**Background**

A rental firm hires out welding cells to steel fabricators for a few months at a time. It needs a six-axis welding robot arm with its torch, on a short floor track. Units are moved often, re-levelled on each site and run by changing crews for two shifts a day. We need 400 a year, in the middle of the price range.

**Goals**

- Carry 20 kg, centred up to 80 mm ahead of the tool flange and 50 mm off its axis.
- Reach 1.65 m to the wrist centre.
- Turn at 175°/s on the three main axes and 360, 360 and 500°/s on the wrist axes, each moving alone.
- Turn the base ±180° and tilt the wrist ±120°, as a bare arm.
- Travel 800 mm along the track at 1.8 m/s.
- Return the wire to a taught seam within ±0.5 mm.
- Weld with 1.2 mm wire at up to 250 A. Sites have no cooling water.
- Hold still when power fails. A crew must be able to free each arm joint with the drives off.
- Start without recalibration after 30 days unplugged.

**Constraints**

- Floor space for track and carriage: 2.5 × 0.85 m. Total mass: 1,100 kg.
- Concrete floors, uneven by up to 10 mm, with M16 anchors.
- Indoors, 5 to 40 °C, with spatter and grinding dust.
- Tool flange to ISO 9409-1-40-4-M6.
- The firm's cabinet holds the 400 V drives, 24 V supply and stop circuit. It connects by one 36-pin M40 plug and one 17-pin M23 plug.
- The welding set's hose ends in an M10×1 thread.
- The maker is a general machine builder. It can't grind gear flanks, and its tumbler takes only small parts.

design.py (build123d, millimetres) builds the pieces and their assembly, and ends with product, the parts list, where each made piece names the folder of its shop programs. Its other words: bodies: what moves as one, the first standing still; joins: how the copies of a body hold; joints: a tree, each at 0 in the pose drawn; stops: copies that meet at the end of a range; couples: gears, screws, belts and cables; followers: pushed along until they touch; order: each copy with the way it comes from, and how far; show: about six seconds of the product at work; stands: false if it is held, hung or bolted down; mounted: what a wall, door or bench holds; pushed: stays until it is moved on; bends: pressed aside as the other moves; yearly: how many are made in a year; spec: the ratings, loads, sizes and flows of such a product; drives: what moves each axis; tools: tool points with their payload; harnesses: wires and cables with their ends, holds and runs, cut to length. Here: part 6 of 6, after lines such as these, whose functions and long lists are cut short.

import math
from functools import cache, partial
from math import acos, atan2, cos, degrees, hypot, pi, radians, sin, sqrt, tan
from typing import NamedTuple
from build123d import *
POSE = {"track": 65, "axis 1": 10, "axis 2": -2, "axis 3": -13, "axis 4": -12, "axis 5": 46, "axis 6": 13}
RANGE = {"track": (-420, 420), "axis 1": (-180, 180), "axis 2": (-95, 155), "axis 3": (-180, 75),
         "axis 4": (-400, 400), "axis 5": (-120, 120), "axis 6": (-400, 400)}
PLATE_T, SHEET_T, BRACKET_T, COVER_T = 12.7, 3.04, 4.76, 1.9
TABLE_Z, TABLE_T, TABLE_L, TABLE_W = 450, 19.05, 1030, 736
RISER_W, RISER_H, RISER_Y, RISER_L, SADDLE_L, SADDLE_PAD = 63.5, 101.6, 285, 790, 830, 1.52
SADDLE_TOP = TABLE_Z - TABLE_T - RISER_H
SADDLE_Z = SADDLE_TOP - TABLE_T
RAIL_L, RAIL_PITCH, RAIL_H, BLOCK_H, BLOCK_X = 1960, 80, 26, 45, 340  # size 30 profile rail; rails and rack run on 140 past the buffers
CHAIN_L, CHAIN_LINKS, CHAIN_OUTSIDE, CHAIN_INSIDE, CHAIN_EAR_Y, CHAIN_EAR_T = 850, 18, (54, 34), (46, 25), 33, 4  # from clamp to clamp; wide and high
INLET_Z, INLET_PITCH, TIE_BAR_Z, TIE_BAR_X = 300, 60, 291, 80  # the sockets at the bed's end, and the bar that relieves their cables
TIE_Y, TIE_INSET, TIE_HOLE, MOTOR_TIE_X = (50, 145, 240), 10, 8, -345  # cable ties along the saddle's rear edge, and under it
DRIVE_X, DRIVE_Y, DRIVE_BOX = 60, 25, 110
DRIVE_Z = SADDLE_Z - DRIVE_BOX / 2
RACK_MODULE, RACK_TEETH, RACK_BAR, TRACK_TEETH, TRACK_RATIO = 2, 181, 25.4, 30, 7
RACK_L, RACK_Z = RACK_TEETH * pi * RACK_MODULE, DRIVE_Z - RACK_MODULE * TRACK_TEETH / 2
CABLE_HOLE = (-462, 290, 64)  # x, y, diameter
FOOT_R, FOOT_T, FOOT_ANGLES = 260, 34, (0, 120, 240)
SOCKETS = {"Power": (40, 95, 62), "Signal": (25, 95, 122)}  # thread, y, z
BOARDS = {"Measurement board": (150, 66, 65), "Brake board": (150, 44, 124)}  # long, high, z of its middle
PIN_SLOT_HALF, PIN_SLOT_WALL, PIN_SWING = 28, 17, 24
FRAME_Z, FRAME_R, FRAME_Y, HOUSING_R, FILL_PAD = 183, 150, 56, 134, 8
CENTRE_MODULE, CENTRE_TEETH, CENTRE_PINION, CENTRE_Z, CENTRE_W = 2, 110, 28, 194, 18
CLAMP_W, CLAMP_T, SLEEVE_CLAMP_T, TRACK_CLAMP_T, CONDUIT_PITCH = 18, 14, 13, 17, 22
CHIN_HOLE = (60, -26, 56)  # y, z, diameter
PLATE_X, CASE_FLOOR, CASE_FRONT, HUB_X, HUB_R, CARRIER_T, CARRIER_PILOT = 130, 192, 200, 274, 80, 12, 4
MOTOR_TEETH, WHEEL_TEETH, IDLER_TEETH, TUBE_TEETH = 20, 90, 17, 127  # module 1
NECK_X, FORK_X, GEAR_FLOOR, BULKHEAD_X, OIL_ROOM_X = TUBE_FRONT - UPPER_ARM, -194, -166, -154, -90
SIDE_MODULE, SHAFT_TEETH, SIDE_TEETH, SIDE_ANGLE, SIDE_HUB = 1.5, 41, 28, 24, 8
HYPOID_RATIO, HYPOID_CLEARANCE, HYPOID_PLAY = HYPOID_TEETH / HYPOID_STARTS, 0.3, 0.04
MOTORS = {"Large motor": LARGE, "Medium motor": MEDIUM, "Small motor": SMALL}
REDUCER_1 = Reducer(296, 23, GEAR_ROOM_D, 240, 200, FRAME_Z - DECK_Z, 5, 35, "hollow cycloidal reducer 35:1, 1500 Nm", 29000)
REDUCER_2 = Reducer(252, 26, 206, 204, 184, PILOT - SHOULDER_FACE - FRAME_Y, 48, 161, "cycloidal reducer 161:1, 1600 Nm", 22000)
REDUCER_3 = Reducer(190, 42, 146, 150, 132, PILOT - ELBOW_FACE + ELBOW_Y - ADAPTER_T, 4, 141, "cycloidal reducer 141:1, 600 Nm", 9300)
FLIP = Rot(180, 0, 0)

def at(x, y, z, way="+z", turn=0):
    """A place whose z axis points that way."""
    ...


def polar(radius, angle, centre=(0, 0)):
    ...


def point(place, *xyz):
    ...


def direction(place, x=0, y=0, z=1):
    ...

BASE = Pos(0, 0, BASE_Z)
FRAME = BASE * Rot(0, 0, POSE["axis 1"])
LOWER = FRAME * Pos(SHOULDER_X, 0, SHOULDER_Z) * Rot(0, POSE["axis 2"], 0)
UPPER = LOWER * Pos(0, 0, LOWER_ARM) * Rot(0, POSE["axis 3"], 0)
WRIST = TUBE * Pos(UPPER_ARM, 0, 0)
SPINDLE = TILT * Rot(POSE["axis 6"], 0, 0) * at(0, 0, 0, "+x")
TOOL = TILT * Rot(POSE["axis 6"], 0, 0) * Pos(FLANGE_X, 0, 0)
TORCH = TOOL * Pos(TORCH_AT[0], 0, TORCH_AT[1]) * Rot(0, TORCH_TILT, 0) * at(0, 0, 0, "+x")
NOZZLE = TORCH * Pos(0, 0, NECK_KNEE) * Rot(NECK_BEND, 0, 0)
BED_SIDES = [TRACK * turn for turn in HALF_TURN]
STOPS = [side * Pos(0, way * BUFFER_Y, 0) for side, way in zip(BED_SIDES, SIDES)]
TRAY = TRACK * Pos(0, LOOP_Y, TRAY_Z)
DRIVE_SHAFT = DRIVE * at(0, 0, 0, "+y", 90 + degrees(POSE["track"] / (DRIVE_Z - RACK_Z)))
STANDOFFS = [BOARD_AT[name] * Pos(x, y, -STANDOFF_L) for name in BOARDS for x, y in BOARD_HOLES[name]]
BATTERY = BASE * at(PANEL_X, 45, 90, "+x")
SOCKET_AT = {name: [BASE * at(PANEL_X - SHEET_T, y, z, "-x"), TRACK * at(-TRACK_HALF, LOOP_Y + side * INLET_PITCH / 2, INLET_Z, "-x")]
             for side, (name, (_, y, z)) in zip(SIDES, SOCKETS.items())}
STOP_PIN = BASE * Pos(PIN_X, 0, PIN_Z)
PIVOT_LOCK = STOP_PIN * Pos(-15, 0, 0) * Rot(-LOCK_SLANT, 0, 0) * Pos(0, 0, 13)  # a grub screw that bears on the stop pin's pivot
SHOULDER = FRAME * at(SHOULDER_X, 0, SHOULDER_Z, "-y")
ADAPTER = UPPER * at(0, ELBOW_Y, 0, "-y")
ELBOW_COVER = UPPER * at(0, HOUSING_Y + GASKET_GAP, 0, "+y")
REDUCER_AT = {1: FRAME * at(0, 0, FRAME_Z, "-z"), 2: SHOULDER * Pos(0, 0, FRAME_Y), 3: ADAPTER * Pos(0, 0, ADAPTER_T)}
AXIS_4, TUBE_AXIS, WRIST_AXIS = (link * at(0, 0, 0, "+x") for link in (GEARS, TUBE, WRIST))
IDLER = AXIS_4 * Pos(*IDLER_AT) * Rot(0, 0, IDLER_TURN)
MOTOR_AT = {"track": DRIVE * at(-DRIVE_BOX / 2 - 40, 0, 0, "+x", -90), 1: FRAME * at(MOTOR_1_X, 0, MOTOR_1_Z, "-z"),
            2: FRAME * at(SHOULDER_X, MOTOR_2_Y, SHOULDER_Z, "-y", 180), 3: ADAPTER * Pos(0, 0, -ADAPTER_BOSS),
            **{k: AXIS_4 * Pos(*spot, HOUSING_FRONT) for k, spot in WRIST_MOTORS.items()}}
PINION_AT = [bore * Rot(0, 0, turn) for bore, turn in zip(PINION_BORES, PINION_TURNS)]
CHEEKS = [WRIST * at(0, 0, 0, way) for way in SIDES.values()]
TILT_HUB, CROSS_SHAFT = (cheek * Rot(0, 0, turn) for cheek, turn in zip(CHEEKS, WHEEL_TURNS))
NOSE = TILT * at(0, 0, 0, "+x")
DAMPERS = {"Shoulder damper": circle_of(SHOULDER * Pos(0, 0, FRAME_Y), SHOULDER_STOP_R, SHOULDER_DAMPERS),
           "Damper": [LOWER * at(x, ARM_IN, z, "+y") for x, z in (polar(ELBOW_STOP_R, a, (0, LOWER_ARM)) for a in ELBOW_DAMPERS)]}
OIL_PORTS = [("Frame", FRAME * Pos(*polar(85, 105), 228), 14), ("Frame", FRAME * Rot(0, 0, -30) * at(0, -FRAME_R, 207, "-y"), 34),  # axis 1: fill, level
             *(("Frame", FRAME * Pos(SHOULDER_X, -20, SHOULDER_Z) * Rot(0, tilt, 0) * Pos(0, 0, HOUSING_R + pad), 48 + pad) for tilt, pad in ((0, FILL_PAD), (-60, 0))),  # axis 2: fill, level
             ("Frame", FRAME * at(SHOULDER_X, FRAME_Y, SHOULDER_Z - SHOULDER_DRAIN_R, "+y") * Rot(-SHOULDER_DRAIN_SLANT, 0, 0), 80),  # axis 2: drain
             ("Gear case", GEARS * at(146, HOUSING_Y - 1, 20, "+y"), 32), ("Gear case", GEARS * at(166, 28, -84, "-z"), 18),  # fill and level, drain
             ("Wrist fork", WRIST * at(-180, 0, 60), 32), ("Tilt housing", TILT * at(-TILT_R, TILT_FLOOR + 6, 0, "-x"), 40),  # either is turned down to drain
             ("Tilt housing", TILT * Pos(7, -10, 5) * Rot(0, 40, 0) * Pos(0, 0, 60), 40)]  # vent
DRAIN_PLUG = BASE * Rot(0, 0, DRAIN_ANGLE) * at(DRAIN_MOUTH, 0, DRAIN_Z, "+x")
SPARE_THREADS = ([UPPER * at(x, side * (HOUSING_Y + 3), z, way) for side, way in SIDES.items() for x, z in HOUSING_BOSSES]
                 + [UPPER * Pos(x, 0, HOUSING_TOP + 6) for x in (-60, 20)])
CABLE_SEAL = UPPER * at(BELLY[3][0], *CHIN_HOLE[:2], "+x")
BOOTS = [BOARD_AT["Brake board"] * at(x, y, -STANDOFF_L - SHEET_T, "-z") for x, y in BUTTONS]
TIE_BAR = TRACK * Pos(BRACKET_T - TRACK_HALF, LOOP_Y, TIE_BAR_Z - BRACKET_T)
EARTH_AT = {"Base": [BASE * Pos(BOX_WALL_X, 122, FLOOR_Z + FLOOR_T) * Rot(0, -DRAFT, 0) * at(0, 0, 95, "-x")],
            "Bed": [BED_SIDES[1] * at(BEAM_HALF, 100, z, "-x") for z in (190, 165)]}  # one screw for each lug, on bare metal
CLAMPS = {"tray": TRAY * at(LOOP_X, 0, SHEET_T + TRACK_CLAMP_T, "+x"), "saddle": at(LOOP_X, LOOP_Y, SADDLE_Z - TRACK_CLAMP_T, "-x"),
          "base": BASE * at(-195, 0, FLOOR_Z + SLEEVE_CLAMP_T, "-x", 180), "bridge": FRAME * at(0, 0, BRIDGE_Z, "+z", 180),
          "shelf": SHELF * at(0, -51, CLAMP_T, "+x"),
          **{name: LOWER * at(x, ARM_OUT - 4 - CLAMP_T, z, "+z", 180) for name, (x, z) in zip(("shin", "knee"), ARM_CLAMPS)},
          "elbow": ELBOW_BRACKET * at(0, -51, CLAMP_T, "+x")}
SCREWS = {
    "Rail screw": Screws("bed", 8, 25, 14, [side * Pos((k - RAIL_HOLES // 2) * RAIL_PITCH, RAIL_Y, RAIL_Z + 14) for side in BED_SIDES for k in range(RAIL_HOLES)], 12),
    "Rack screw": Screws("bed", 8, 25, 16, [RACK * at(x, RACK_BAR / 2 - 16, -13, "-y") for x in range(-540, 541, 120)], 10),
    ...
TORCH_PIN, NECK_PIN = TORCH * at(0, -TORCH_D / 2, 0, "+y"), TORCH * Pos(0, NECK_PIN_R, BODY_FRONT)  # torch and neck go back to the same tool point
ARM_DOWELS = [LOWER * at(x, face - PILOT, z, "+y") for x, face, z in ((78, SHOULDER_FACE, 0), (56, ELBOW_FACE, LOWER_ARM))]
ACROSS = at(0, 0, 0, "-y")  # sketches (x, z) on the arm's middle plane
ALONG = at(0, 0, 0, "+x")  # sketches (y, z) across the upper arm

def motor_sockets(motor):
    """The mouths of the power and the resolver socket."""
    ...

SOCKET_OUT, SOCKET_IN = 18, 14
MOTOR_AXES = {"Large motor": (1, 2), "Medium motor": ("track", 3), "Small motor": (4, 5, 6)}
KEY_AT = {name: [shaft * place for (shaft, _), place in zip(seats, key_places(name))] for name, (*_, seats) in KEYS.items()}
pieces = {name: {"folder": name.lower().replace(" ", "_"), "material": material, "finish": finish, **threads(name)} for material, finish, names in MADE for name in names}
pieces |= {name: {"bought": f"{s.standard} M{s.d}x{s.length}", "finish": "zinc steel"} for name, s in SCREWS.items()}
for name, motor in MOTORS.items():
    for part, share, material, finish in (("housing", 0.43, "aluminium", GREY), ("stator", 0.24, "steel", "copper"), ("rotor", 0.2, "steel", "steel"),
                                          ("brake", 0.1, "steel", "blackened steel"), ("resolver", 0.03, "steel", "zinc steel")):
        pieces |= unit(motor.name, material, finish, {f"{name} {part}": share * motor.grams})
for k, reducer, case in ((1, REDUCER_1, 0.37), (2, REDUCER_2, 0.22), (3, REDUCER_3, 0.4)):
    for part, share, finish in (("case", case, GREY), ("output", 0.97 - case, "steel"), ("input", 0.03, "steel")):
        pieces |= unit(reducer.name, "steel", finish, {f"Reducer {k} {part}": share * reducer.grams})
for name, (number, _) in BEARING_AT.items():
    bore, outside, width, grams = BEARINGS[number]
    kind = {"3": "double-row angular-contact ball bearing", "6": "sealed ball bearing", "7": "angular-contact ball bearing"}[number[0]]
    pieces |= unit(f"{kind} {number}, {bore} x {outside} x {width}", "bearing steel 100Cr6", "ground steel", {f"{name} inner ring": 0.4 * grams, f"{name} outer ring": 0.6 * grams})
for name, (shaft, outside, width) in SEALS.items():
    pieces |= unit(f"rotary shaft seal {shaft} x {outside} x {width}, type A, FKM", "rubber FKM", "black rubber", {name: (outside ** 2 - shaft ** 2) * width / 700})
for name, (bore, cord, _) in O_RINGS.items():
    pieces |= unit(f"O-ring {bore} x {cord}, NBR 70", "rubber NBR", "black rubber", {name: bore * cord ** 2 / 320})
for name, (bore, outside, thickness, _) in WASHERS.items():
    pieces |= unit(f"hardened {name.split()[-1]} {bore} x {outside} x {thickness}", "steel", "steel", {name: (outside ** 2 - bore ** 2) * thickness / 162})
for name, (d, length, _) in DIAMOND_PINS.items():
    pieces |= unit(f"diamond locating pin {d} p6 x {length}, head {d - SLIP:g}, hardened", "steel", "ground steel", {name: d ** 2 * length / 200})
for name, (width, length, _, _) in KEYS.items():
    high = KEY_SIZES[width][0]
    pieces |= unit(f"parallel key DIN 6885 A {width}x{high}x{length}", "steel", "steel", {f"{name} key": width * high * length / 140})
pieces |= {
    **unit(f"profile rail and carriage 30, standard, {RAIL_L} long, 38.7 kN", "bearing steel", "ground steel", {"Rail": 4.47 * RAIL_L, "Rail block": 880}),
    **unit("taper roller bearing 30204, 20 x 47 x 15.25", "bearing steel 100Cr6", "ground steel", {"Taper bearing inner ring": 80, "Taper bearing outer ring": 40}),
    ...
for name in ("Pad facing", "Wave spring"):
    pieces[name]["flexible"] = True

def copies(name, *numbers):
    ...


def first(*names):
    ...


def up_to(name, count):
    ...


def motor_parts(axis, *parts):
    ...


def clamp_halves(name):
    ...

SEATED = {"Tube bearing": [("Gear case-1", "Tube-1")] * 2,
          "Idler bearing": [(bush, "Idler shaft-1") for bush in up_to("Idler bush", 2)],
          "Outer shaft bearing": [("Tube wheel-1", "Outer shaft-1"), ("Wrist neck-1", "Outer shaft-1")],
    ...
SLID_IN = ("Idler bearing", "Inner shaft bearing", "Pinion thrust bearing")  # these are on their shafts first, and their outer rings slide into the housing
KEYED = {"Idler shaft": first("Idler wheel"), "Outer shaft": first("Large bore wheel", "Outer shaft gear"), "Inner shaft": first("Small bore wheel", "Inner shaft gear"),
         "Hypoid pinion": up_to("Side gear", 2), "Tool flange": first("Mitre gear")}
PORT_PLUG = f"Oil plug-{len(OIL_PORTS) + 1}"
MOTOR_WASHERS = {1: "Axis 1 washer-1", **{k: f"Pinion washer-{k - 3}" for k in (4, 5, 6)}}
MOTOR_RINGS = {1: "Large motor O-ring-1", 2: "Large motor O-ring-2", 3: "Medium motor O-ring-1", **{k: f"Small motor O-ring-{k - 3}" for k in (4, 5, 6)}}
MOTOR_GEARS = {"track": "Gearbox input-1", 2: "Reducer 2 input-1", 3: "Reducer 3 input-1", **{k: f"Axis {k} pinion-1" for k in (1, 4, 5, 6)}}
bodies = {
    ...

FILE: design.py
    "outer shaft": first("Outer shaft"), "inner shaft": first("Inner shaft"), **{f"pinion {k + 4}": [f"Hypoid pinion-{k}", f"Side gear washer-{k}"] for k in (1, 2)},
    "tilt housing": [*first("Tilt housing", "Tilt hub", "Hypoid wheel", "Cross shaft shim", "Nose ring", "Nose O-ring", "Flange seal"), *up_to("Axle spacer", 2)],
    "cross shaft": ["Cross shaft-1", "Hypoid wheel-2", "Cross mitre gear-1"],
    "flange": ["Dowel-4", "Mitre washer-1", "Mitre shim-1",
               *first("Tool flange", "Flange spacer", "Torch disc", "Torch arm", "Torch clamp", "Torch clamp cap", "Torch body", "Torch sleeve", "Torch handle", "Torch neck",
                      "Neck liner", "Neck ferrule", "Neck nut", "Nut insert", "Neck O-ring", "Diffuser", "Neck jacket",
                      "Nozzle insulator", "Nozzle seat", "Nozzle washer", "Contact tip", "Gas nozzle", "Handle boss")],
    **{f"rotor {axis}": [*motor_parts(axis, "rotor"), gear] for axis, gear in MOTOR_GEARS.items()},
}
for axis, washer in MOTOR_WASHERS.items():
    bodies[f"rotor {axis}"].append(washer)
# each gear is warmed and drawn on by the shaft's centre thread, not under a press; its key drives it and its end screw holds it
joins = [[*motor_parts(axis, "rotor"), gear, "press"] for axis, gear in MOTOR_GEARS.items()]


def seat_in(copy, holder):
    next(members for members in bodies.values() if holder in members).append(copy)


def press_on(copy, holder, join="press"):
    """A copy that is pressed or bonded into or onto another moves with it."""
    seat_in(copy, holder)
    joins.append([copy, holder, join])


for name, seats in SEATED.items():
    for k, (housing, shaft) in enumerate(seats, 1):
        (seat_in if name in SLID_IN else press_on)(f"{name} outer ring-{k}", housing)
        press_on(f"{name} inner ring-{k}", shaft, "glue" if (name, k) == ("Idler bearing", 2) else "press")
for name, gears in KEYED.items():
    for k, gear in enumerate(gears, 1):
        shaft = f"{name}-{k if name == 'Hypoid pinion' else 1}"
        press_on(f"{name} key-{k}", shaft)
        press_on(gear, shaft)
for holder, pressed in {"Wrist fork-1": ["Tilt stop pin-1", *up_to("Needle bearing", 2)], "Tilt housing-1": ["Seal sleeve-1", *up_to("Wheel dowel", 2)],
                        "Tube wheel-1": ["Outer shaft seal-1"], "Wrist neck-1": ["Outer shaft seal-2"], "Large bore wheel-1": ["Inner shaft seal-1"],
                        "Torch clamp-1": ["Torch pin-1"], "Torch body-1": ["Neck pin-1"],
                        "Arm housing-1": ["Dowel-3", "Diamond pin-3"], "Lower arm-1": up_to("Arm dowel", 2), "Frame-1": ["Frame grommet-1"],
                        "Saddle-1": up_to("Large dowel", 2), "Riser-1": ["Large dowel-3"], "Riser-2": ["Large dowel-4"], "Table-1": ["Large dowel-5", "Large diamond pin-1"],
                        "Adapter disc-1": ["Large dowel-6", "Large diamond pin-2"]}.items():
    for copy in pressed:
        press_on(copy, holder)

for k, (piece, _, _) in enumerate(OIL_PORTS, 1):
    seat_in(f"Oil plug-{k}", f"{piece}-1")
for name, s in SCREWS.items():
    bodies[s.body] += up_to(name, len(s.seats))

joins += [[a, b, "weld"] for a, b in [  # MIG fillet welds
    *((f"Gusset-{k + 1}", other) for k in range(8) for other in (f"Sleeper-{k // 2 + 1}", "Beam-1", "Beam-2", "Cable tray-1")),
    *((f"{name}-{k}", f"Beam-{k}") for name in ("Rail seat", "End wall") for k in (1, 2)), ("End wall-1", "Beam-2"), ("End wall-2", "Beam-1"),
    ("Rack seat-1", "Beam-1"), ("Stop block-1", "Beam-2"), ("Stop block-2", "Beam-2"), ("Cable guard-1", "Cable bracket-2"), ("Tie bar-1", "Socket plate-1"),
    *((f"{name}-{k}", end) for name in ("Cover bearer", "End hood") for k, end in ((1, "End plate-1"), (2, "Socket plate-1")))]]
joins += [[f"{stud}-{k}", sheet, "weld"] for stud, sheet in (("Tray stud", "Cable tray-1"), ("Base stud", "Hatch cover-1")) for k in (1, 2)]  # stud welds
joins += [[boot, "Connector panel-1", "snap"] for boot in up_to("Button boot", len(BOOTS))] + [["Table bush-1", "Table-1", "snap"]]
joins += [[a, b, "press"] for a, b in [
    ("Track pinion-1", "Gearbox shaft-1"), ("Centre gear-1", "Reducer 1 input-1"), ("Cable tube seal-1", "Frame-1"), ("Tube seal-1", "Seal carrier-1"),
    ("Fork seal-1", "Wrist fork-1"), ("Fork seal-2", "Wrist fork-1"), ("Flange seal-1", "Nose ring-1"), ("Grommet-1", "Arm housing-1"), ("Dowel-1", "Gear case-1"), ("Diamond pin-1", "Gear case-1"),
    ("Dowel-2", "Wrist neck-1"), ("Diamond pin-2", "Wrist neck-1"), ("Dowel-4", "Tool flange-1"), ("Torch sleeve-1", "Torch body-1"), ("Nut insert-1", "Neck nut-1"),
    ("Cable liner-1", "Reducer 1 output-1")]]
joins += [["Neck ferrule-1", "Torch neck-1", "press"], ["Diffuser-1", "Torch neck-1", "solder"],  # the diffuser is silver-brazed with a flame before plating
          ["Idler bush-1", "Motor plate-1", "glue"], ["Idler bush-2", "Gear case-1", "glue"], ["Setting rod-1", "Idler bush-2", "glue"], ["Name plate-1", "Skirt-2", "glue"],
          ["Stop pin pad-1", "Base-1", "glue"], ["Pad facing-1", "Stop pin pad-1", "glue"], ["Handle boss-1", "Torch handle-1", "glue"],
          ["Nozzle insulator-1", "Diffuser-1", "glue"], ["Nozzle seat-1", "Nozzle insulator-1", "glue"],
          ["Torch sleeve-1", "Torch clamp-1", "clamp"], ["Torch sleeve-1", "Torch clamp cap-1", "clamp"]]
# The flat joints of hatch cover, motor plate, gear case, wrist neck and tilt hub are screwed onto liquid flange sealant, which has no piece
# Reducers 1 and 2, the gear case and the wrist run in oil, each in a sealed room of its own, and reducer 3 in grease; neither has a piece


def joint(name, on, moves, place, kind="hinge"):
    span = {"range": [end - POSE[name] for end in RANGE[name]]} if name in RANGE else {}
    return {"name": name, "type": kind, "on": on, "moves": moves, "at": point(place), "axis": direction(place), **span}


# These are the ranges of the arm by itself. Where it would meet the torch, its base, the track or the floor, the controller's work zone ends them
joints = [
    joint("track", "bed", "carriage", at(0, 0, SADDLE_Z, "+x"), "slide"), joint("axis 1", "carriage", "frame", FRAME * Pos(0, 0, FRAME_Z)),
    joint("axis 2", "frame", "lower arm", REDUCER_AT[2] * FLIP), joint("axis 3", "lower arm", "arm housing", REDUCER_AT[3] * FLIP),
    joint("axis 4", "arm housing", "tube", AXIS_4 * Pos(0, 0, HUB_X)), joint("axis 5", "tube", "tilt housing", CHEEKS[1]), joint("axis 6", "tilt housing", "flange", SPINDLE),
    {**joint("stop pin", "carriage", "stop pin", STOP_PIN * ALONG), "range": [-PIN_SWING, PIN_SWING], "holds_by": ["Pad facing-1", "Stop pin-1"]},
    *(joint(name, on, name, place) for name, on, place in [
        ("track pinion", "carriage", DRIVE_SHAFT), ("centre gear", "frame", FRAME * Pos(0, 0, CENTRE_Z)), ("idler", "arm housing", IDLER * Pos(0, 0, PLATE_X)),
        ("outer shaft", "tube", TUBE_AXIS * Pos(0, 0, HUB_X)), ("inner shaft", "tube", TUBE_AXIS * Pos(0, 0, HUB_X)), ("pinion 5", "tube", PINION_AT[0] * Pos(0, 0, FORK_X)),
        ("pinion 6", "tube", PINION_AT[1] * Pos(0, 0, FORK_X)), ("cross shaft", "tilt housing", CROSS_SHAFT),
        *((f"rotor {axis}", {"track": "carriage", 1: "frame", 2: "frame"}.get(axis, "arm housing"), place) for axis, place in MOTOR_AT.items())]),
]
# Each has one driver. Motors 5 and 6 also turn with axis 4, 4.5 times as far, and pinion 6 with axis 5, which the controller adds in
couples = [{"follows": follows, "drive": drive, "ratio": ratio, "between": [a, b], "unit": bought} for follows, drive, ratio, a, b, bought in [
    ("track pinion", "track", degrees(1 / (DRIVE_Z - RACK_Z)), "Track pinion-1", "Rack-1", False),
    ("rotor track", "track pinion", TRACK_RATIO, "Gearbox input-1", "Gearbox shaft-1", True),
    ("centre gear", "axis 1", REDUCER_1.ratio, "Reducer 1 input-1", "Reducer 1 output-1", True),
    ("rotor 1", "centre gear", CENTRE_TEETH / CENTRE_PINION, "Axis 1 pinion-1", "Centre gear-1", False),
    ("rotor 2", "axis 2", -REDUCER_2.ratio, "Reducer 2 input-1", "Reducer 2 output-1", True),
    ("rotor 3", "axis 3", REDUCER_3.ratio, "Reducer 3 input-1", "Reducer 3 output-1", True),
    ("idler", "axis 4", -TUBE_TEETH / IDLER_TEETH, "Idler shaft-1", "Tube wheel-1", False),
    ("rotor 4", "idler", -WHEEL_TEETH / MOTOR_TEETH, "Axis 4 pinion-1", "Idler wheel-1", False),
    ("pinion 5", "axis 5", -HYPOID_RATIO, "Hypoid pinion-1", "Hypoid wheel-1", False),
    ("outer shaft", "pinion 5", -SIDE_TEETH / SHAFT_TEETH, "Outer shaft gear-1", "Side gear-1", False),
    ("rotor 5", "outer shaft", -WHEEL_TEETH / MOTOR_TEETH, "Axis 5 pinion-1", "Large bore wheel-1", False),
    ("cross shaft", "axis 6", -1, "Cross mitre gear-1", "Mitre gear-1", False),
    ("pinion 6", "cross shaft", HYPOID_RATIO, "Hypoid pinion-2", "Hypoid wheel-2", False),
    ("inner shaft", "pinion 6", -SIDE_TEETH / SHAFT_TEETH, "Inner shaft gear-1", "Side gear-2", False),
    ("rotor 6", "inner shaft", -WHEEL_TEETH / MOTOR_TEETH, "Axis 6 pinion-1", "Small bore wheel-1", False)]]
# motor torque x ratio x efficiency, or what the gearing bears if that is less
drives = [{"joint": "track" if axis == "track" else f"axis {axis}", "by": motor_parts(axis, "stator", "rotor"), "rated": rated, "peak": peak, "speed": speed, "brake": True,
           **({"with": f"axis {axis - 1}"} if axis in (5, 6) else {})}
          for axis, rated, peak, speed in [("track", 850, 2500, 1800), (1, 990, 2400, 175), (2, 1150, 3000, 175), (3, 450, 1100, 175), (4, 50, 120, 360), (5, 58, 120, 360), (6, 20, 40, 500)]]


# ================================================================ order of assembly
def put(names, place=Location(), travel=300):
    """These copies come in from the side to which the place's z axis points."""
    return {"put": [names] if isinstance(names, str) else names, "from": direction(place), "travel": travel}


def screw_in(name, *numbers):
    s, steps = SCREWS[name], {}
    for k in numbers or range(1, len(s.seats) + 1):
        way = tuple(round(v, 3) for v in direction(s.seats[k - 1]))
        steps.setdefault(way, put([], s.seats[k - 1], s.length + s.sink + 5))["put"].append(f"{name}-{k}")
    return list(steps.values())


def group(name, *steps):
    return {"group": name, "steps": list(steps)}


def bearing(name, k, place, travel=120):
    return put([f"{name} inner ring-{k}", f"{name} outer ring-{k}"], place, travel)


def key_in(shaft, k=1):
    return put(f"{shaft} key-{k}", KEY_AT[shaft][k - 1], 10)


def plugs_in(name):
    return [put(f"Oil plug-{k}", place, 20) for k, (piece, place, _) in enumerate(OIL_PORTS, 1) if piece == name]


def clamp_on(name, travel=30):
    return [put(half, toward(CLAMPS[name], "+y"), travel) for half in clamp_halves(name)]


def clamp_on_studs(name, *nuts):
    return [*clamp_on(name, 55), put(copies("Clamp nut", *nuts), toward(CLAMPS[name], "+y"), 20)]


def motor_in(axis, screw):
    place = MOTOR_AT[axis]
    washer = [put(MOTOR_WASHERS[axis], place, 30)] if axis in MOTOR_WASHERS else []
    o_ring = [put(MOTOR_RINGS[axis], place * FLIP)] if axis in MOTOR_RINGS else []
    return [group(f"motor {axis}", put(motor_parts(axis) + motor_parts(axis, "rotor")), put(MOTOR_GEARS[axis], place, 80), *washer, *screw_in(f"Rotor {axis} screw")),
            *o_ring, put(f"@motor {axis}", place * FLIP), *screw_in(screw)]


def toward(link, way):
    return link * at(0, 0, 0, way)


DOWN, AHEAD, BEHIND = FLIP, AXIS_4, AXIS_4 * FLIP
COVERED_RAIL_SCREWS = [k for k, seat in enumerate(SCREWS["Rail screw"].seats, 1) if abs(abs(seat.position.X) - BLOCK_X) < 60]
OPEN_RAIL_SCREWS = [k for k, _ in enumerate(SCREWS["Rail screw"].seats, 1) if k not in COVERED_RAIL_SCREWS]
track_steps = [
    put(up_to("Sleeper", 4)), put(up_to("Gusset", 8)), put(["Beam-1", "Beam-2", "Cable tray-1"]), put(up_to("Rail seat", 2)), put("Rack seat-1", ACROSS, 60),
    *(put(f"End wall-{k}", toward(side, "+x")) for k, side in enumerate(BED_SIDES, 1)), put(up_to("Stop block", 2), ACROSS), put(up_to("Tray stud", 2)),
    put(up_to("Lock nut", 8)), put(up_to("Levelling screw", 8)), *screw_in("Bed earth screw"),
    group("rail 1", put(["Rail-1", "Rail block-1", "Rail block-2"])), group("rail 2", put(["Rail-2", "Rail block-3", "Rail block-4"])), put("@rail 1"), put("@rail 2"),
    *screw_in("Rail screw", *OPEN_RAIL_SCREWS), {**screw_in("Rail screw", *COVERED_RAIL_SCREWS)[0], "aside": {block: [160, 0, 0] for block in up_to("Rail block", 4)}},
    put("Rack-1"), put(first("Energy chain lower half", "Energy chain upper half")), *screw_in("Tray chain screw"), *screw_in("Rack screw"), *clamp_on_studs("tray", 1, 2),
    group("saddle", put(first("Track gearbox", "Gearbox shaft")), put("Track pinion-1", DRIVE_SHAFT), *motor_in("track", "Track motor screw"),
          put("Gearbox shim-1"), put("Saddle-1"), *screw_in("Gearbox screw"), put("Grease cartridge-1"), put("Harness guard-1"), *screw_in("Harness guard screw"),
          *clamp_on("saddle"), *screw_in("Saddle clamp screw")),
    put("@saddle"), *screw_in("Block screw"), *screw_in("Saddle chain screw"), put(up_to("Large dowel", 2)), put(up_to("Riser", 2)), put(copies("Large dowel", 3, 4)),
    *(put(f"Side cover-{k}", toward(side, "+y")) for k, side in enumerate(BED_SIDES, 1)), *screw_in("Side cover screw"),
    put(first("Buffer bracket", "Buffer bracket left"), ACROSS), *screw_in("Stop screw"), *(put(f"Buffer-{k}", toward(stop, "-x"), 60) for k, stop in enumerate(STOPS, 1)),
    group("end 1", put("End plate-1"), put("Cover bearer-1"), put("End hood-1")),
    group("end 2", put("Socket plate-1"), put("Cover bearer-2"), put("End hood-2"), put("Tie bar-1", ALONG), put([f"{n} socket-2" for n in SOCKETS], ALONG * FLIP),
          {"put": [f"{n} socket nut-2" for n in SOCKETS], "path": [[30, 0, 0], [0, 0, -250]]}),
    *(put(f"@end {k}", toward(side, "+x")) for k, side in enumerate(BED_SIDES, 1)), *screw_in("End plate screw"), put("Top cover-1"), *screw_in("Top cover screw"),
    group("table", put("Table-1"), put("Table bush-1"), put(up_to("Skirt", 2), DOWN), *screw_in("Skirt screw"), put("Name plate-1", ACROSS)),
    put("@table"), *screw_in("Table screw"), put(["Large dowel-5", "Large diamond pin-1"]), put("Adapter disc-1"), *screw_in("Disc screw"), put(["Large dowel-6", "Large diamond pin-2"]),
]
wrist_steps = [
    put("Wrist fork-1"), *plugs_in("Wrist fork"), put(up_to("Needle bearing", 2), BEHIND),
    group("tilt unit", put("Tilt housing-1"), *plugs_in("Tilt housing"),
          group("nose", put("Nose ring-1"), bearing("Flange bearing", 2, NOSE), put("Flange seal-1", NOSE),
                group("pinned flange", put("Tool flange-1"), put("Dowel-4", SPINDLE)), put("@pinned flange", NOSE), put("Flange spacer-1", NOSE * FLIP),
                bearing("Flange bearing", 1, NOSE * FLIP), put("Mitre shim-1", NOSE * FLIP), key_in("Tool flange"), put("Mitre gear-1", NOSE * FLIP), put("Mitre washer-1", NOSE * FLIP),
                *screw_in("Flange mitre screw")),
          put("Nose O-ring-1", NOSE), put("@nose", NOSE), *screw_in("Nose screw")),
    put("@tilt unit", AHEAD), put("Tilt hub-1", TILT_HUB), put("Seal sleeve-1", CROSS_SHAFT), put("Tilt stop pin-1", TILT_HUB),
    *(put(f"Fork seal-{k}", cheek) for k, cheek in enumerate(CHEEKS, 1)), put(up_to("Pinion shim", 2), BEHIND),
    *(step for k in (1, 2) for step in (
        group(f"pinion shaft {k}", put(f"Hypoid pinion-{k}"), bearing("Pinion thrust bearing", k, BEHIND), key_in("Hypoid pinion", k)), put(f"@pinion shaft {k}", BEHIND),
        *(put(f"{name}-{k}", BEHIND) for name in ("Bearing ring", "Side gear", "Side gear washer")), *screw_in(f"Pinion {k + 4} screw"))),
    put("Hypoid wheel-1", TILT_HUB), put(up_to("Wheel dowel", 2), TILT_HUB), *screw_in("Tilt hub screw"), *screw_in("Tilt wheel screw"),
    group("cross unit", put("Cross shaft-1"), bearing("Cross shaft bearing", 1, TILT_HUB), put("Axle spacer-1", CROSS_SHAFT), bearing("Cross shaft bearing", 2, CROSS_SHAFT),
          put("Cross mitre gear-1", TILT_HUB), put("Hypoid wheel-2", CROSS_SHAFT), *screw_in("Cross shaft screw")),
    put("Cross shaft shim-1", CROSS_SHAFT), put("@cross unit", CROSS_SHAFT), put("Axle spacer-2", CROSS_SHAFT),
    *(step for k, cheek in enumerate(CHEEKS, 1) for step in (
        group(f"wrist cover {k}", put(f"Wrist cover-{k}"), put(f"Cover shim-{k}", cheek * FLIP), put(f"Taper bearing outer ring-{k}", cheek * FLIP, 120)),
        put(f"Taper bearing inner ring-{k}", cheek, 120), put(f"Cover O-ring-{k}", cheek), put(f"@wrist cover {k}", cheek))), *screw_in("Wrist cover screw"),
]
shaft_unit_steps = [
    put("Gear case-1"), *plugs_in("Gear case"), put(first("Dowel", "Diamond pin"), BEHIND), bearing("Tube bearing", 1, AHEAD), put(first("Tube spacer", "Outer tube spacer"), AHEAD), bearing("Tube bearing", 2, AHEAD),
    put("Carrier O-ring-1", AHEAD), put("Seal carrier-1", AHEAD), *screw_in("Carrier screw"), put("Tube seal-1", AHEAD), put("Tube-1", AHEAD),
    put("Idler bush-2", BEHIND), bearing("Idler bearing", 2, BEHIND), put("Setting rod-1", BEHIND), put("Tube wheel-1", BEHIND), *screw_in("Tube wheel screw"), put("Outer shaft seal-1", BEHIND),
    put("Tube O-ring-1", AHEAD), put("Wrist neck-1", AHEAD), *screw_in("Neck screw"), put(["Dowel-2", "Diamond pin-2"], AHEAD),
    put("Outer shaft-1", AHEAD, 600), put("Outer shaft seal-2", AHEAD), bearing("Outer shaft bearing", 1, BEHIND), bearing("Outer shaft bearing", 2, AHEAD),
    group("idler unit", put("Idler shaft-1"), key_in("Idler shaft"), put("Idler wheel-1", BEHIND), bearing("Idler bearing", 1, BEHIND)), put("@idler unit", BEHIND),
    key_in("Outer shaft", 1), put("Large bore wheel-1", BEHIND), put("Inner shaft seal-1", BEHIND), key_in("Outer shaft", 2), put("Outer shaft gear-1", AHEAD),
    group("inner unit", put("Inner shaft-1"), key_in("Inner shaft", 2), put("Inner shaft gear-1", AHEAD), bearing("Inner shaft bearing", 2, AHEAD)), put("@inner unit", AHEAD, 600),
    key_in("Inner shaft", 1), put("Small bore wheel-1", BEHIND), bearing("Inner shaft bearing", 1, BEHIND), put("Idler bush-1", BEHIND),
    group("plate", put("Motor plate-1"), put("Wave spring-1", AHEAD)), put("@plate", BEHIND), put(PORT_PLUG, BEHIND, 20),
    *(step for k in (4, 5, 6) for step in motor_in(k, f"Motor {k} screw")),
    group("wrist", *wrist_steps), put("@wrist", AHEAD),
    *({"put": copies("Fork screw", k, k + 2), "path": [direction(WRIST, -50, 0, 0), direction(WRIST, 0, 0, z)]} for k, z in ((1, -150), (2, 150))),
]
upper_arm_steps = [
    put("Arm housing-1"), *(put(copies("Grub screw", *numbers), SPARE_THREADS[numbers[0] - 1], 20) for numbers in ((1, 2, 3), (4, 5, 6), (7, 8))),
    group("elbow drive", put("Motor adapter-1"), *motor_in(3, "Motor 3 screw")), put("@elbow drive", ADAPTER),
    put("Reducer 3 O-ring-1", ADAPTER), put(first("Reducer 3 case", "Reducer 3 output"), ADAPTER), *screw_in("Elbow case screw"),
    put(["Dowel-3", "Diamond pin-3"], AHEAD), group("shaft unit", *shaft_unit_steps), put("@shaft unit", AHEAD, 400), *screw_in("Gear case screw"),
]
robot_steps = [
    put("Frame-1"), put("Cable bridge-1", toward(FRAME, "+y")), *screw_in("Bridge screw"), put("Cable tube seal-1", DOWN), *plugs_in("Frame"), put(up_to("Shoulder damper", 2), SHOULDER),
    *screw_in("Shoulder damper screw"), put("Reducer 1 O-ring-1", DOWN), put("Reducer 2 O-ring-1", SHOULDER),
    group("reducer 1", put(first("Reducer 1 case", "Reducer 1 output", "Reducer 1 input")), put("Centre gear-1"), put("Cable liner-1")), put("@reducer 1", DOWN), *screw_in("Frame screw"),
    group("base", put("Base-1"), put("Stop pin pad-1"), put("Pad facing-1"), put("Stop pin-1"), put("Stop pin pivot-1", ALONG), put("Grub screw-9", PIVOT_LOCK, 50),
          put("Drain plug-1", DRAIN_PLUG, 20), put("Drain O-ring-1")),
    put("@base", DOWN), *screw_in("Deck screw"),
    *motor_in(1, "Motor 1 screw"), put(first("Reducer 2 case", "Reducer 2 output"), SHOULDER), *screw_in("Shoulder case screw"), *motor_in(2, "Motor 2 screw"),
    put("Cable bracket-1", SHOULDER), *screw_in("Shelf screw"),
    group("arm", put("Lower arm-1"), put(up_to("Arm dowel", 2), ARM_DOWELS[0])), put("@arm", SHOULDER), *screw_in("Shoulder screw"), put(up_to("Damper", 2), DAMPERS["Damper"][0]), *screw_in("Elbow damper screw"),
    group("upper arm", *upper_arm_steps), put("@upper arm", ELBOW_COVER), *screw_in("Elbow screw"), put("Grommet-1", AHEAD, 30),
    {"put": ["Frame grommet-1"], "path": [[0, 0, 10], direction(FRAME, 0, -200, 0)]},
    *clamp_on("bridge"), *screw_in("Bridge clamp screw"), *clamp_on("shelf"), *screw_in("Shelf clamp screw"), *clamp_on("shin"), *clamp_on("knee"), *screw_in("Arm clamp screw"),
    group("elbow bracket", put("Cable bracket-2"), put("Cable guard-1", ELBOW_COVER), *clamp_on("elbow"), *screw_in("Elbow clamp screw")),
    put("@elbow bracket", AHEAD), *screw_in("Bracket screw"),
    group("hatch", put("Hatch cover-1"), put(up_to("Base stud", 2)), *clamp_on_studs("base", 3, 4)), put("@hatch", DOWN), *screw_in("Hatch screw"), *screw_in("Base earth screw"),
    group("panel", put("Connector panel-1"), put(up_to("Button boot", len(BOOTS)), BOOTS[0], 20),
          put([f"{n} socket-1" for n in SOCKETS], ALONG * FLIP), put([f"{n} socket nut-1" for n in SOCKETS], ALONG), put(up_to("Standoff", len(STANDOFFS)), ALONG),
          *screw_in("Standoff screw"), put("Button guard-1", BOOTS[0]), *screw_in("Button guard screw"),
          put(first(*BOARDS, "Battery"), ALONG), *screw_in("Board screw"), *screw_in("Battery screw"), put("Panel gasket-1", ALONG)),
    put("@panel", ALONG * FLIP), *screw_in("Panel screw"),
    put("Elbow gasket-1", ELBOW_COVER), put("Elbow cover-1", ELBOW_COVER), *screw_in("Elbow cover screw"), put("Rear gasket-1", BEHIND), put("Rear cover-1", BEHIND), *screw_in("Rear cover screw"),
]
torch_steps = [
    group("holder", put("Torch disc-1"), put("Torch arm-1", SPINDLE), *screw_in("Torch arm screw")), put("@holder", SPINDLE), *screw_in("Tool screw"),
    put("Torch clamp-1", TORCH), *screw_in("Torch foot screw"), put("Torch pin-1", TORCH_PIN),
    group("torch", put("Torch body-1"), put("Neck O-ring-1", TORCH), put("Neck pin-1", TORCH), put("Torch sleeve-1", TORCH * FLIP), put("Torch handle-1", TORCH * FLIP), put("Handle boss-1", toward(TORCH, "-y")),
          group("neck", put("Neck liner-1"), {"put": ["Torch neck-1"], "along": "Neck liner-1"},  # the liner is pushed into the neck
                put("Diffuser-1", NOZZLE), {"put": ["Neck jacket-1"], "along": "Torch neck-1"},
                group("nut", put("Neck nut-1"), put("Nut insert-1", TORCH * FLIP)), put("@nut", TORCH * FLIP), put("Neck ferrule-1", TORCH * FLIP),
                put("Nozzle insulator-1", NOZZLE), put("Nozzle seat-1", NOZZLE)), put("@neck", TORCH),
          put("Nozzle washer-1", NOZZLE), put("Contact tip-1", NOZZLE), put("Gas nozzle-1", NOZZLE)),
    put("@torch", toward(TORCH, "+y")), put("Torch clamp cap-1", toward(TORCH, "+y")), *screw_in("Torch clamp screw"),
]
order = [*track_steps, group("robot", *robot_steps), put("@robot"),
         *({"put": [f"Foot screw-{k}"], "path": [[0, 0, 90], [*polar(400, angle), 0]]} for k, angle in enumerate(FOOT_ANGLES, 1)), *torch_steps]


# ================================================================ wiring
# All rails come from the controller's cabinet, which also holds the drives and the stop circuit that cuts them:
#   U, V, W of each motor   400 V from its own drive; 6 A on axes 1 and 2, 3 A on axis 3 and the track, 1.5 A on axes 4 to 6; power harnesses
#   RELEASE, BR7            24 V 2.6 A from the brake contactor, through the brake board to six brakes; 0.45 A to the track's; power harnesses
#   PB24                    24 V 0.6 A for the brake board's six release buttons; power harnesses
#   SMB24, SDI, SDO         24 V 0.3 A and RS-422 for the measurement board, which excites six resolvers with 7 V rms and reads them; signal harnesses
#   the track's resolver is read in the cabinet; signal harness
#   PTC0 to PTC7            one loop through the thermistors of all seven windings, which stops the drives; power harnesses
#   PE                      2.5 mm2 from the inlet to the bed, from a second screw there on to the base, and a core to each motor's frame; power harnesses
#   SCREEN                  each screen's drain wire has a pin of its own, and goes to the base through the measurement board's standoffs; signal harnesses
# Every wire of a power harness is insulated for 600 V
MOTOR_AMPS = {1: 6, 2: 6, 3: 3, 4: 1.5, 5: 1.5, 6: 1.5}
BRAKE_AMPS = {1: 0.6, 2: 0.6, 3: 0.45, 4: 0.3, 5: 0.3, 6: 0.3}
BRAKE_SUPPLY = ["RELEASE", "PB24", "0V", "0V"]
BRAKE_OUTLET = [f"BR{k}" for k in BRAKE_AMPS] + ["0V"] * 6
SERIAL_LINK = ["SMB24", "SDI", "SDO", "SCREEN", "0V", "SDI_N", "SDO_N"]
CORES = ["white", "brown", "green", "yellow", "grey", "pink", "black"]
RESOLVER_PLUGS = {"low": (1, 2), "middle": (3, 4), "high": (5, 6)}  # J2 to J4 of the measurement board
# The arm's pairs lie loose in their sleeve, and are thin enough for the twist of axis 1: 180 degrees on the 260 that stand along it
RESOLVER_PAIR, TRACK_CABLE = {"kind": "2x0.08 screened twisted PTFE robot cable", "d": 2.2}, {"kind": "6x0.34 screened robot cable", "d": 7.2}
CONDUIT = "conduit 17"
LANES = {"Power": -1, "Signal": 1}  # the groove that each takes in the clamps
EARTH_WAYS = {"Base": (0, -1), "Bed": (-1, 0)}
# the free length up to each end or hold: power, signal
CUT = {"socket": (160, None), "supply": (170, None), "brakes": (140, None), "low": (None, 95), "middle": (None, 115), "high": (None, 140), "base": (57, 57), "bridge": (445, 445),
       "frame fork": (24, 24), "m1": (260, 235), "m2": (310, 320), "conduit": (165, 165), "shelf": (131, 171), "shin": (420, 435), "knee": (470, 470), "elbow": (485, 510),
       "chin": (98, 135), "chin fork": (29, 29), "m3": (62, 78), "rear fork": (290, 290), "m4": (215, 180), "m5": (170, 150), "m6": (140, 110),
       "entry": (70, 70), "tray": (760, 748), "saddle": (CHAIN_L, CHAIN_L), "fork": (30, 30), "motor tie": (175, 175), "m7": (265, 265), "tie 1": (170, 155), "tie 2": (95, 95), "tie 3": (95, 95), "robot": (390, 430)}


def resolver_nets(k):
    """Excitation, sine and cosine, each a pair with its screen; two resolvers share an exciter."""
    return [net for pair in (f"EXC{(k + 1) // 2}", f"X{k}", f"Y{k}") for net in (pair, f"{pair}_N", "SCREEN")]


def motor_wires(k, amps):
    """Net, wire and current of a motor's phases and earth."""
    size = f"{1 if amps > 3 else 0.5} mm2 flex 600 V"
    return [(f"{phase}{k}", f"{size} {colour}", amps) for phase, colour in zip("UVW", ("brown", "black", "grey"))] + [("PE", f"{size} green-yellow", 0)]


THIN, LOOP, EARTH = "0.25 mm2 flex 600 V", "0.5 mm2 flex 600 V white", "2.5 mm2 flex 600 V green-yellow"
ARM_POWER = [  # net, wire, current, and where it ends
    *((*wire, f"m{k}.{pin}") for k, amps in MOTOR_AMPS.items() for pin, wire in enumerate(motor_wires(k, amps), 1)),
    ("RELEASE", "0.5 mm2 flex 600 V red", 2.6, "supply.1"), ("PB24", "0.5 mm2 flex 600 V orange", 0.6, "supply.2"), ("0V", "0.5 mm2 flex 600 V blue", 2.6, "supply.3"),
    ("PE", EARTH, 0, "earth.1"), ("PTC0", LOOP, 0.01, "m1.7"), ("PTC6", f"{THIN} white", 0.01, "m6.8")]
EARTH_PIN, LOOP_PIN = len(ARM_POWER) - 2, len(ARM_POWER)
TRACK_POWER = [
    *((*wire, "earth.1" if pin == EARTH_PIN else f"robot.{pin}") for pin, (*wire, _) in enumerate(ARM_POWER[:-1], 1)), ("PTC7", f"{THIN} white", 0.01, "m7.8"),
    *((*wire, f"m7.{pin}") for pin, wire in enumerate(motor_wires(7, 3), 1)), ("BR7", f"{THIN} red", 0.45, "m7.5"), ("0V", f"{THIN} blue", 0.45, "m7.6")]


def wires_from(socket, wires):
    return [[net, f"{socket}.{pin}", end, wire, amps] for pin, (net, wire, amps, end) in enumerate(wires, 1)]


def plug(copy, by, place, **more):
    row = list(Vector(more["exit"]).cross(Vector(direction(place)))) if "exit" in more else direction(place, 1, 0, 0)
    return {"on": copy, "by": by, "at": point(place), "out": direction(place), "row": row, **more}


def motor_plug(axis, kind, **more):
    """Sealed plugs in the open; plain ones only inside the gasketed arm housing."""
    motor = next(MOTORS[name] for name, axes in MOTOR_AXES.items() if axis in axes)
    k = list(LANES).index(kind)
    by = (("M17 9", "M12 12") if axis in ("track", 1, 2) else ("Mini-Fit 2x4", "Micro-Fit 2x5"))[k]
    return plug(*motor_parts(axis, "housing"), by, MOTOR_AT[axis] * motor_sockets(motor)[k], keyed="label and length", **more)


def socket_back(kind, k, count):
    """The contacts behind a panel socket."""
    back, side, pitch = SOCKET_AT[kind][k - 1] * at(0, 0, -SOCKET_IN, "-z"), math.ceil(count ** 0.5), 4
    pins = {str(n + 1): point(back, (n % side - (side - 1) / 2) * pitch, (n // side - (side - 1) / 2) * pitch, 0) for n in range(count)}
    return plug(f"{kind} socket-{k}", "solder", back, pins=pins)


def earthed(harness, name, *leads):
    """A power harness with earth leads, each to a screw that does nothing else."""
    lugs = {lead[-1]: {"on": f"{name} earth screw-{k}", "by": "ring M6", "at": point(screw), "out": direction(screw, *EARTH_WAYS[name], 0), "row": direction(screw)}
            for k, (lead, screw) in enumerate(zip(leads, EARTH_AT[name]), 1)}
    return {**harness, "ends": harness["ends"] | lugs, "runs": [*harness["runs"], *leads]}


def held(kind, **sides):
    """The clamps along a harness; -1 takes the other groove."""
    return {name: {"by": clamp_halves(name)[1], "after": clamp_halves(name)[1], "along": direction(CLAMPS[name]),
                   "at": point(CLAMPS[name], side * LANES[kind] * CONDUIT_PITCH / 2, 0, 0)} for name, side in sides.items()}


def run(kind, start, *via, cover="sleeve", **more):
    """From one end or hold to the next, at its cut length."""
    return {"via": [start, CUT[via[-1]][list(LANES).index(kind)], *via], "cover": cover, **more}


def screened(cable, start, end, nets, pins, offset=0):
    """A cable whose cores and drain wire go to these pins of its end; at its start, the pins are so many further on."""
    colours = iter(CORES)
    return {**cable, "from": start, "to": end,
            "cores": [[nets[pin - 1], str(pin + offset), str(pin), "drain" if nets[pin - 1] == "SCREEN" else next(colours), 0.1] for pin in pins]}


def arm_harness(kind, ends, **leads):
    """Up the middle of axis 1, in loops round axes 2 and 3, through the lower arm, and into the arm housing from the front."""
    lane = LANES[kind] * CONDUIT_PITCH / 2
    return {"name": f"Arm {kind.lower()}", "after": "Elbow screw-1", **leads,
            "ends": {**ends, "m1": motor_plug(1, kind, exit=[0, 0, -1]), "m2": motor_plug(2, kind, exit=direction(FRAME, 0, -1, 0)),
                     **{f"m{k}": motor_plug(k, kind) for k in (3, 4, 5, 6)}},
            "holds": {**held(kind, base=1, bridge=1, shelf=-1, shin=1, knee=1, elbow=-1),
                      "base fork": {"at": point(BASE, -250, -lane, 32), "along": [1, 0, -0.4]},
                      "frame fork": {"at": point(CLAMPS["bridge"], lane, 0, 24), "along": [0, 0, 1]},
                      "conduit": {"at": point(FRAME, -58 - lane, -112, 266), "along": direction(FRAME, -0.3, -1, -0.25)},
                      "chin": {"by": "Grommet-1", "after": "Grommet-1", "at": point(CABLE_SEAL, lane, 0, -4.5), "along": direction(UPPER, -1, 0, 0)},
                      "chin fork": {"at": point(UPPER, 122, CHIN_HOLE[0] + lane, CHIN_HOLE[1]), "along": direction(UPPER, -1, 0, 0)},
                      "rear fork": {"at": point(UPPER, -72, lane - 5, 20), "along": direction(UPPER)}},
            "runs": [*(run(kind, "base fork", end) for end in ends), run(kind, "base fork", "base"),
                     run(kind, "base", point(BASE, -70, -lane, 24), point(BASE, -4, -lane, 70), point(BASE, -0.7 * lane, -0.7 * lane, 160), "bridge"),
                     run(kind, "bridge", "frame fork"), run(kind, "frame fork", "m1"), run(kind, "frame fork", point(FRAME, -10, 50, 380), "m2"),
                     run(kind, "frame fork", point(FRAME, -20 - lane, -40, 332), "conduit"),
                     run(kind, "conduit", point(FRAME, -48 - lane, -182 - lane, 256), "shelf", cover=CONDUIT),
                     run(kind, "shelf", point(FRAME, 100 - lane / 2, -215 - lane, 275), point(LOWER, -5 - lane, -240, -40), "shin", cover=CONDUIT),
                     run(kind, "shin", *(point(LOWER, -5 - lane, y, z) for y, z in ((-212, 208), (-180, 308), (-212, 408), (-236, 480))), "knee", cover=CONDUIT),
                     run(kind, "knee", point(LOWER, 10 - lane, -245, 650), point(UPPER, 130 - lane, -215, 0), "elbow", cover=CONDUIT),
                     run(kind, "elbow", point(UPPER, 195 + lane, 40 + lane, -22), "chin"), run(kind, "chin", "chin fork"), run(kind, "chin fork", "m3"),
                     run(kind, "chin fork", point(UPPER, 60, 40 + lane, -70), point(UPPER, -20, 20 + lane, -70), point(UPPER, -68, lane, -25), "rear fork"),
                     *(run(kind, "rear fork", f"m{k}") for k in (4, 5, 6))]}


def track_harness(kind, count, by, **leads):
    """From the end of the bed to the track's motor and the robot's base."""
    lane, (radius, behind, holder) = LANES[kind] * CONDUIT_PITCH / 2, {"Power": (9.8, 9.4, "Saddle-1"), "Signal": (7.4, 26.5, "Harness guard-1")}[kind]
    ties = {f"tie {k}": {"tie": holder, "after": "Saddle clamp screw-1", "at": [-SADDLE_L / 2 - behind, y, SADDLE_TOP - radius], "along": [0, 1, 0]} for k, y in enumerate(TIE_Y, 1)}
    return {"name": f"Track {kind.lower()}", "after": "Rack screw-1", **leads,
            "ends": {"inlet": socket_back(kind, 2, count), "m7": motor_plug("track", kind, exit=[-1, 0, 0]),
                     "robot": plug(f"{kind} socket-1", by, SOCKET_AT[kind][0] * Pos(0, 0, SOCKET_OUT), exit=[0, 1, 0], after="Foot screw-3")},
            "holds": {**held(kind, tray=1, saddle=1), **ties,
                      "entry": {"tie": "Tie bar-1", "after": "Tie bar-1", "at": point(TIE_BAR, TIE_BAR_X, LANES[kind] * INLET_PITCH / 2, BRACKET_T + radius), "along": [1, 0, 0]},
                      "motor tie": {"tie": "Saddle-1", "after": "Saddle clamp screw-1", "at": [MOTOR_TIE_X, DRIVE_Y + lane, SADDLE_Z - 4], "along": [1, 0, 0]},
                      "fork": {"at": point(CLAMPS["saddle"], lane, 0, 30), "along": [-1, 0, 0]}},
            "runs": [run(kind, "inlet", "entry"), run(kind, "entry", *(point(TRAY, x, lane, z) for x, z in ((-870, 140), (-720, 20), (-550, 15))), "tray"),
                     run(kind, "tray", "saddle", chain=True), run(kind, "saddle", "fork"),
                     run(kind, "fork", [-405, -20, 285], "motor tie"), run(kind, "motor tie", [-275, DRIVE_Y + lane, 235], "m7"),
                     *(run(kind, a, b) for a, b in zip(["fork", *ties], ties)),
                     run(kind, "tie 3", [CABLE_HOLE[0] + lane, CABLE_HOLE[1], TABLE_Z], "robot")]}

harnesses = [
    earthed(arm_harness("Power", {"socket": socket_back("Power", 1, len(ARM_POWER)), "supply": {"board": "Brake board-1", "ref": "J1"}, "brakes": {"board": "Brake board-1", "ref": "J2"}},
                        wires=[*wires_from("socket", ARM_POWER), *([f"PTC{k}", f"m{k}.8", f"m{k + 1}.7", f"{THIN} white", 0.01] for k in range(1, 6)),
                               *([f"BR{k}", f"brakes.{k}", f"m{k}.5", f"{THIN} red", amps] for k, amps in BRAKE_AMPS.items()),
                               *(["0V", f"brakes.{k + 6}", f"m{k}.6", f"{THIN} blue", amps] for k, amps in BRAKE_AMPS.items())]), "Base", ["socket", 190, "earth"]),
    arm_harness("Signal", {name: {"board": "Measurement board-1", "ref": f"J{n}", "keyed": "label and length"} for n, name in enumerate(RESOLVER_PLUGS, 2)},
                cables=[screened(RESOLVER_PAIR, name, f"m{k}", resolver_nets(k), range(pin, pin + 3), 9 * row)
                        for name, axes in RESOLVER_PLUGS.items() for row, k in enumerate(axes) for pin in (1, 4, 7)]),
    {"name": "Serial link", "after": "Board screw-1", "ends": {"socket": socket_back("Signal", 1, len(SERIAL_LINK)), "board": {"board": "Measurement board-1", "ref": "J1"}},
     "runs": [{"via": ["socket", 140, "board"], "cover": "twisted"}],
     "wires": [[net, f"socket.{n}", f"board.{n}", f"0.25 mm2 flex {colour}", 0.3] for n, (net, colour) in enumerate(zip(SERIAL_LINK, CORES), 1)]},
    {"name": "Battery lead", "after": "Battery screw-1", "ends": {"cell": plug("Battery-1", "lead", BATTERY * Pos(0, -15, 20)), "board": {"board": "Measurement board-1", "ref": "J5"}},
     "runs": [["cell", 60, "board"]], "wires": [["BAT", "cell.1", "board.1", "AWG24 red", 0.01], ["0V", "cell.2", "board.2", "AWG24 black", 0.01]]},
    earthed(track_harness("Power", len(TRACK_POWER), "M40 36",
                          wires=[*wires_from("inlet", TRACK_POWER), ["PTC6", f"robot.{LOOP_PIN}", "m7.7", LOOP, 0.01], ["PE", "onward earth.1", f"robot.{EARTH_PIN}", EARTH, 0]]),
            "Bed", ["inlet", 190, "earth"], ["entry", 205, point(TIE_BAR, 45, 10, -30), "onward earth"]),
    track_harness("Signal", 16, "M23 17", cables=[screened(TRACK_CABLE, "inlet", "robot", SERIAL_LINK, range(1, 8)),
                                                  screened(TRACK_CABLE, "inlet", "m7", resolver_nets(7), (1, 2, 3, 4, 5, 7, 8), 8)]),
]

# It works in a fenced cell whose gates cut the drives
product = {
    "name": "Six-axis welding robot on a floor track",
    "yearly": 400,
    "pieces": pieces, "bodies": bodies, "joins": joins, "joints": joints, "couples": couples, "drives": drives,
    "stops": [{"joint": "track", "at": end - POSE["track"], "between": ["Riser-2", buffer]} for end, buffer in zip(RANGE["track"], ("Buffer-2", "Buffer-1"))],
    "followers": [{"joint": "stop pin", "between": ["Stop pin-1", "Frame-1"], "pushed": True}],  # its pad stands it up again once the frame has gone
    "bends": [["Pad facing-1", "Stop pin-1"], ["Stop pin pad-1", "Stop pin-1"]],
    "tools": [{"on": "Tool flange-1", "at": point(TOOL), "payload_kg": 20}],
    "harnesses": harnesses,
    "order": order,
    "show": [{"move": {"track": -400, "axis 1": -80, "axis 2": 20, "axis 3": 20}, "seconds": 1.5},
             {"move": {"axis 2": 38, "axis 3": 28, "axis 4": 48, "axis 5": -20, "axis 6": -60}, "seconds": 1},
             {"move": {"track": 300}, "seconds": 2.5, "steady": True},
             {"move": {name: 0 for name in POSE}, "seconds": 1.5}],
    "stands": False, "mounted": up_to("Levelling screw", 8),
    "spec": {"grams": 272000 + 2500 + 700000,
             "volts": 400, "mates": [["Tool flange-1", "PCD 40"]],
             "flows": [{"of": "argon", "bar": 0.2, "in": point(TORCH, 0, 3.1, -45), "out": point(NOZZLE, 6, 0, 106), "bore": 2}]},
}
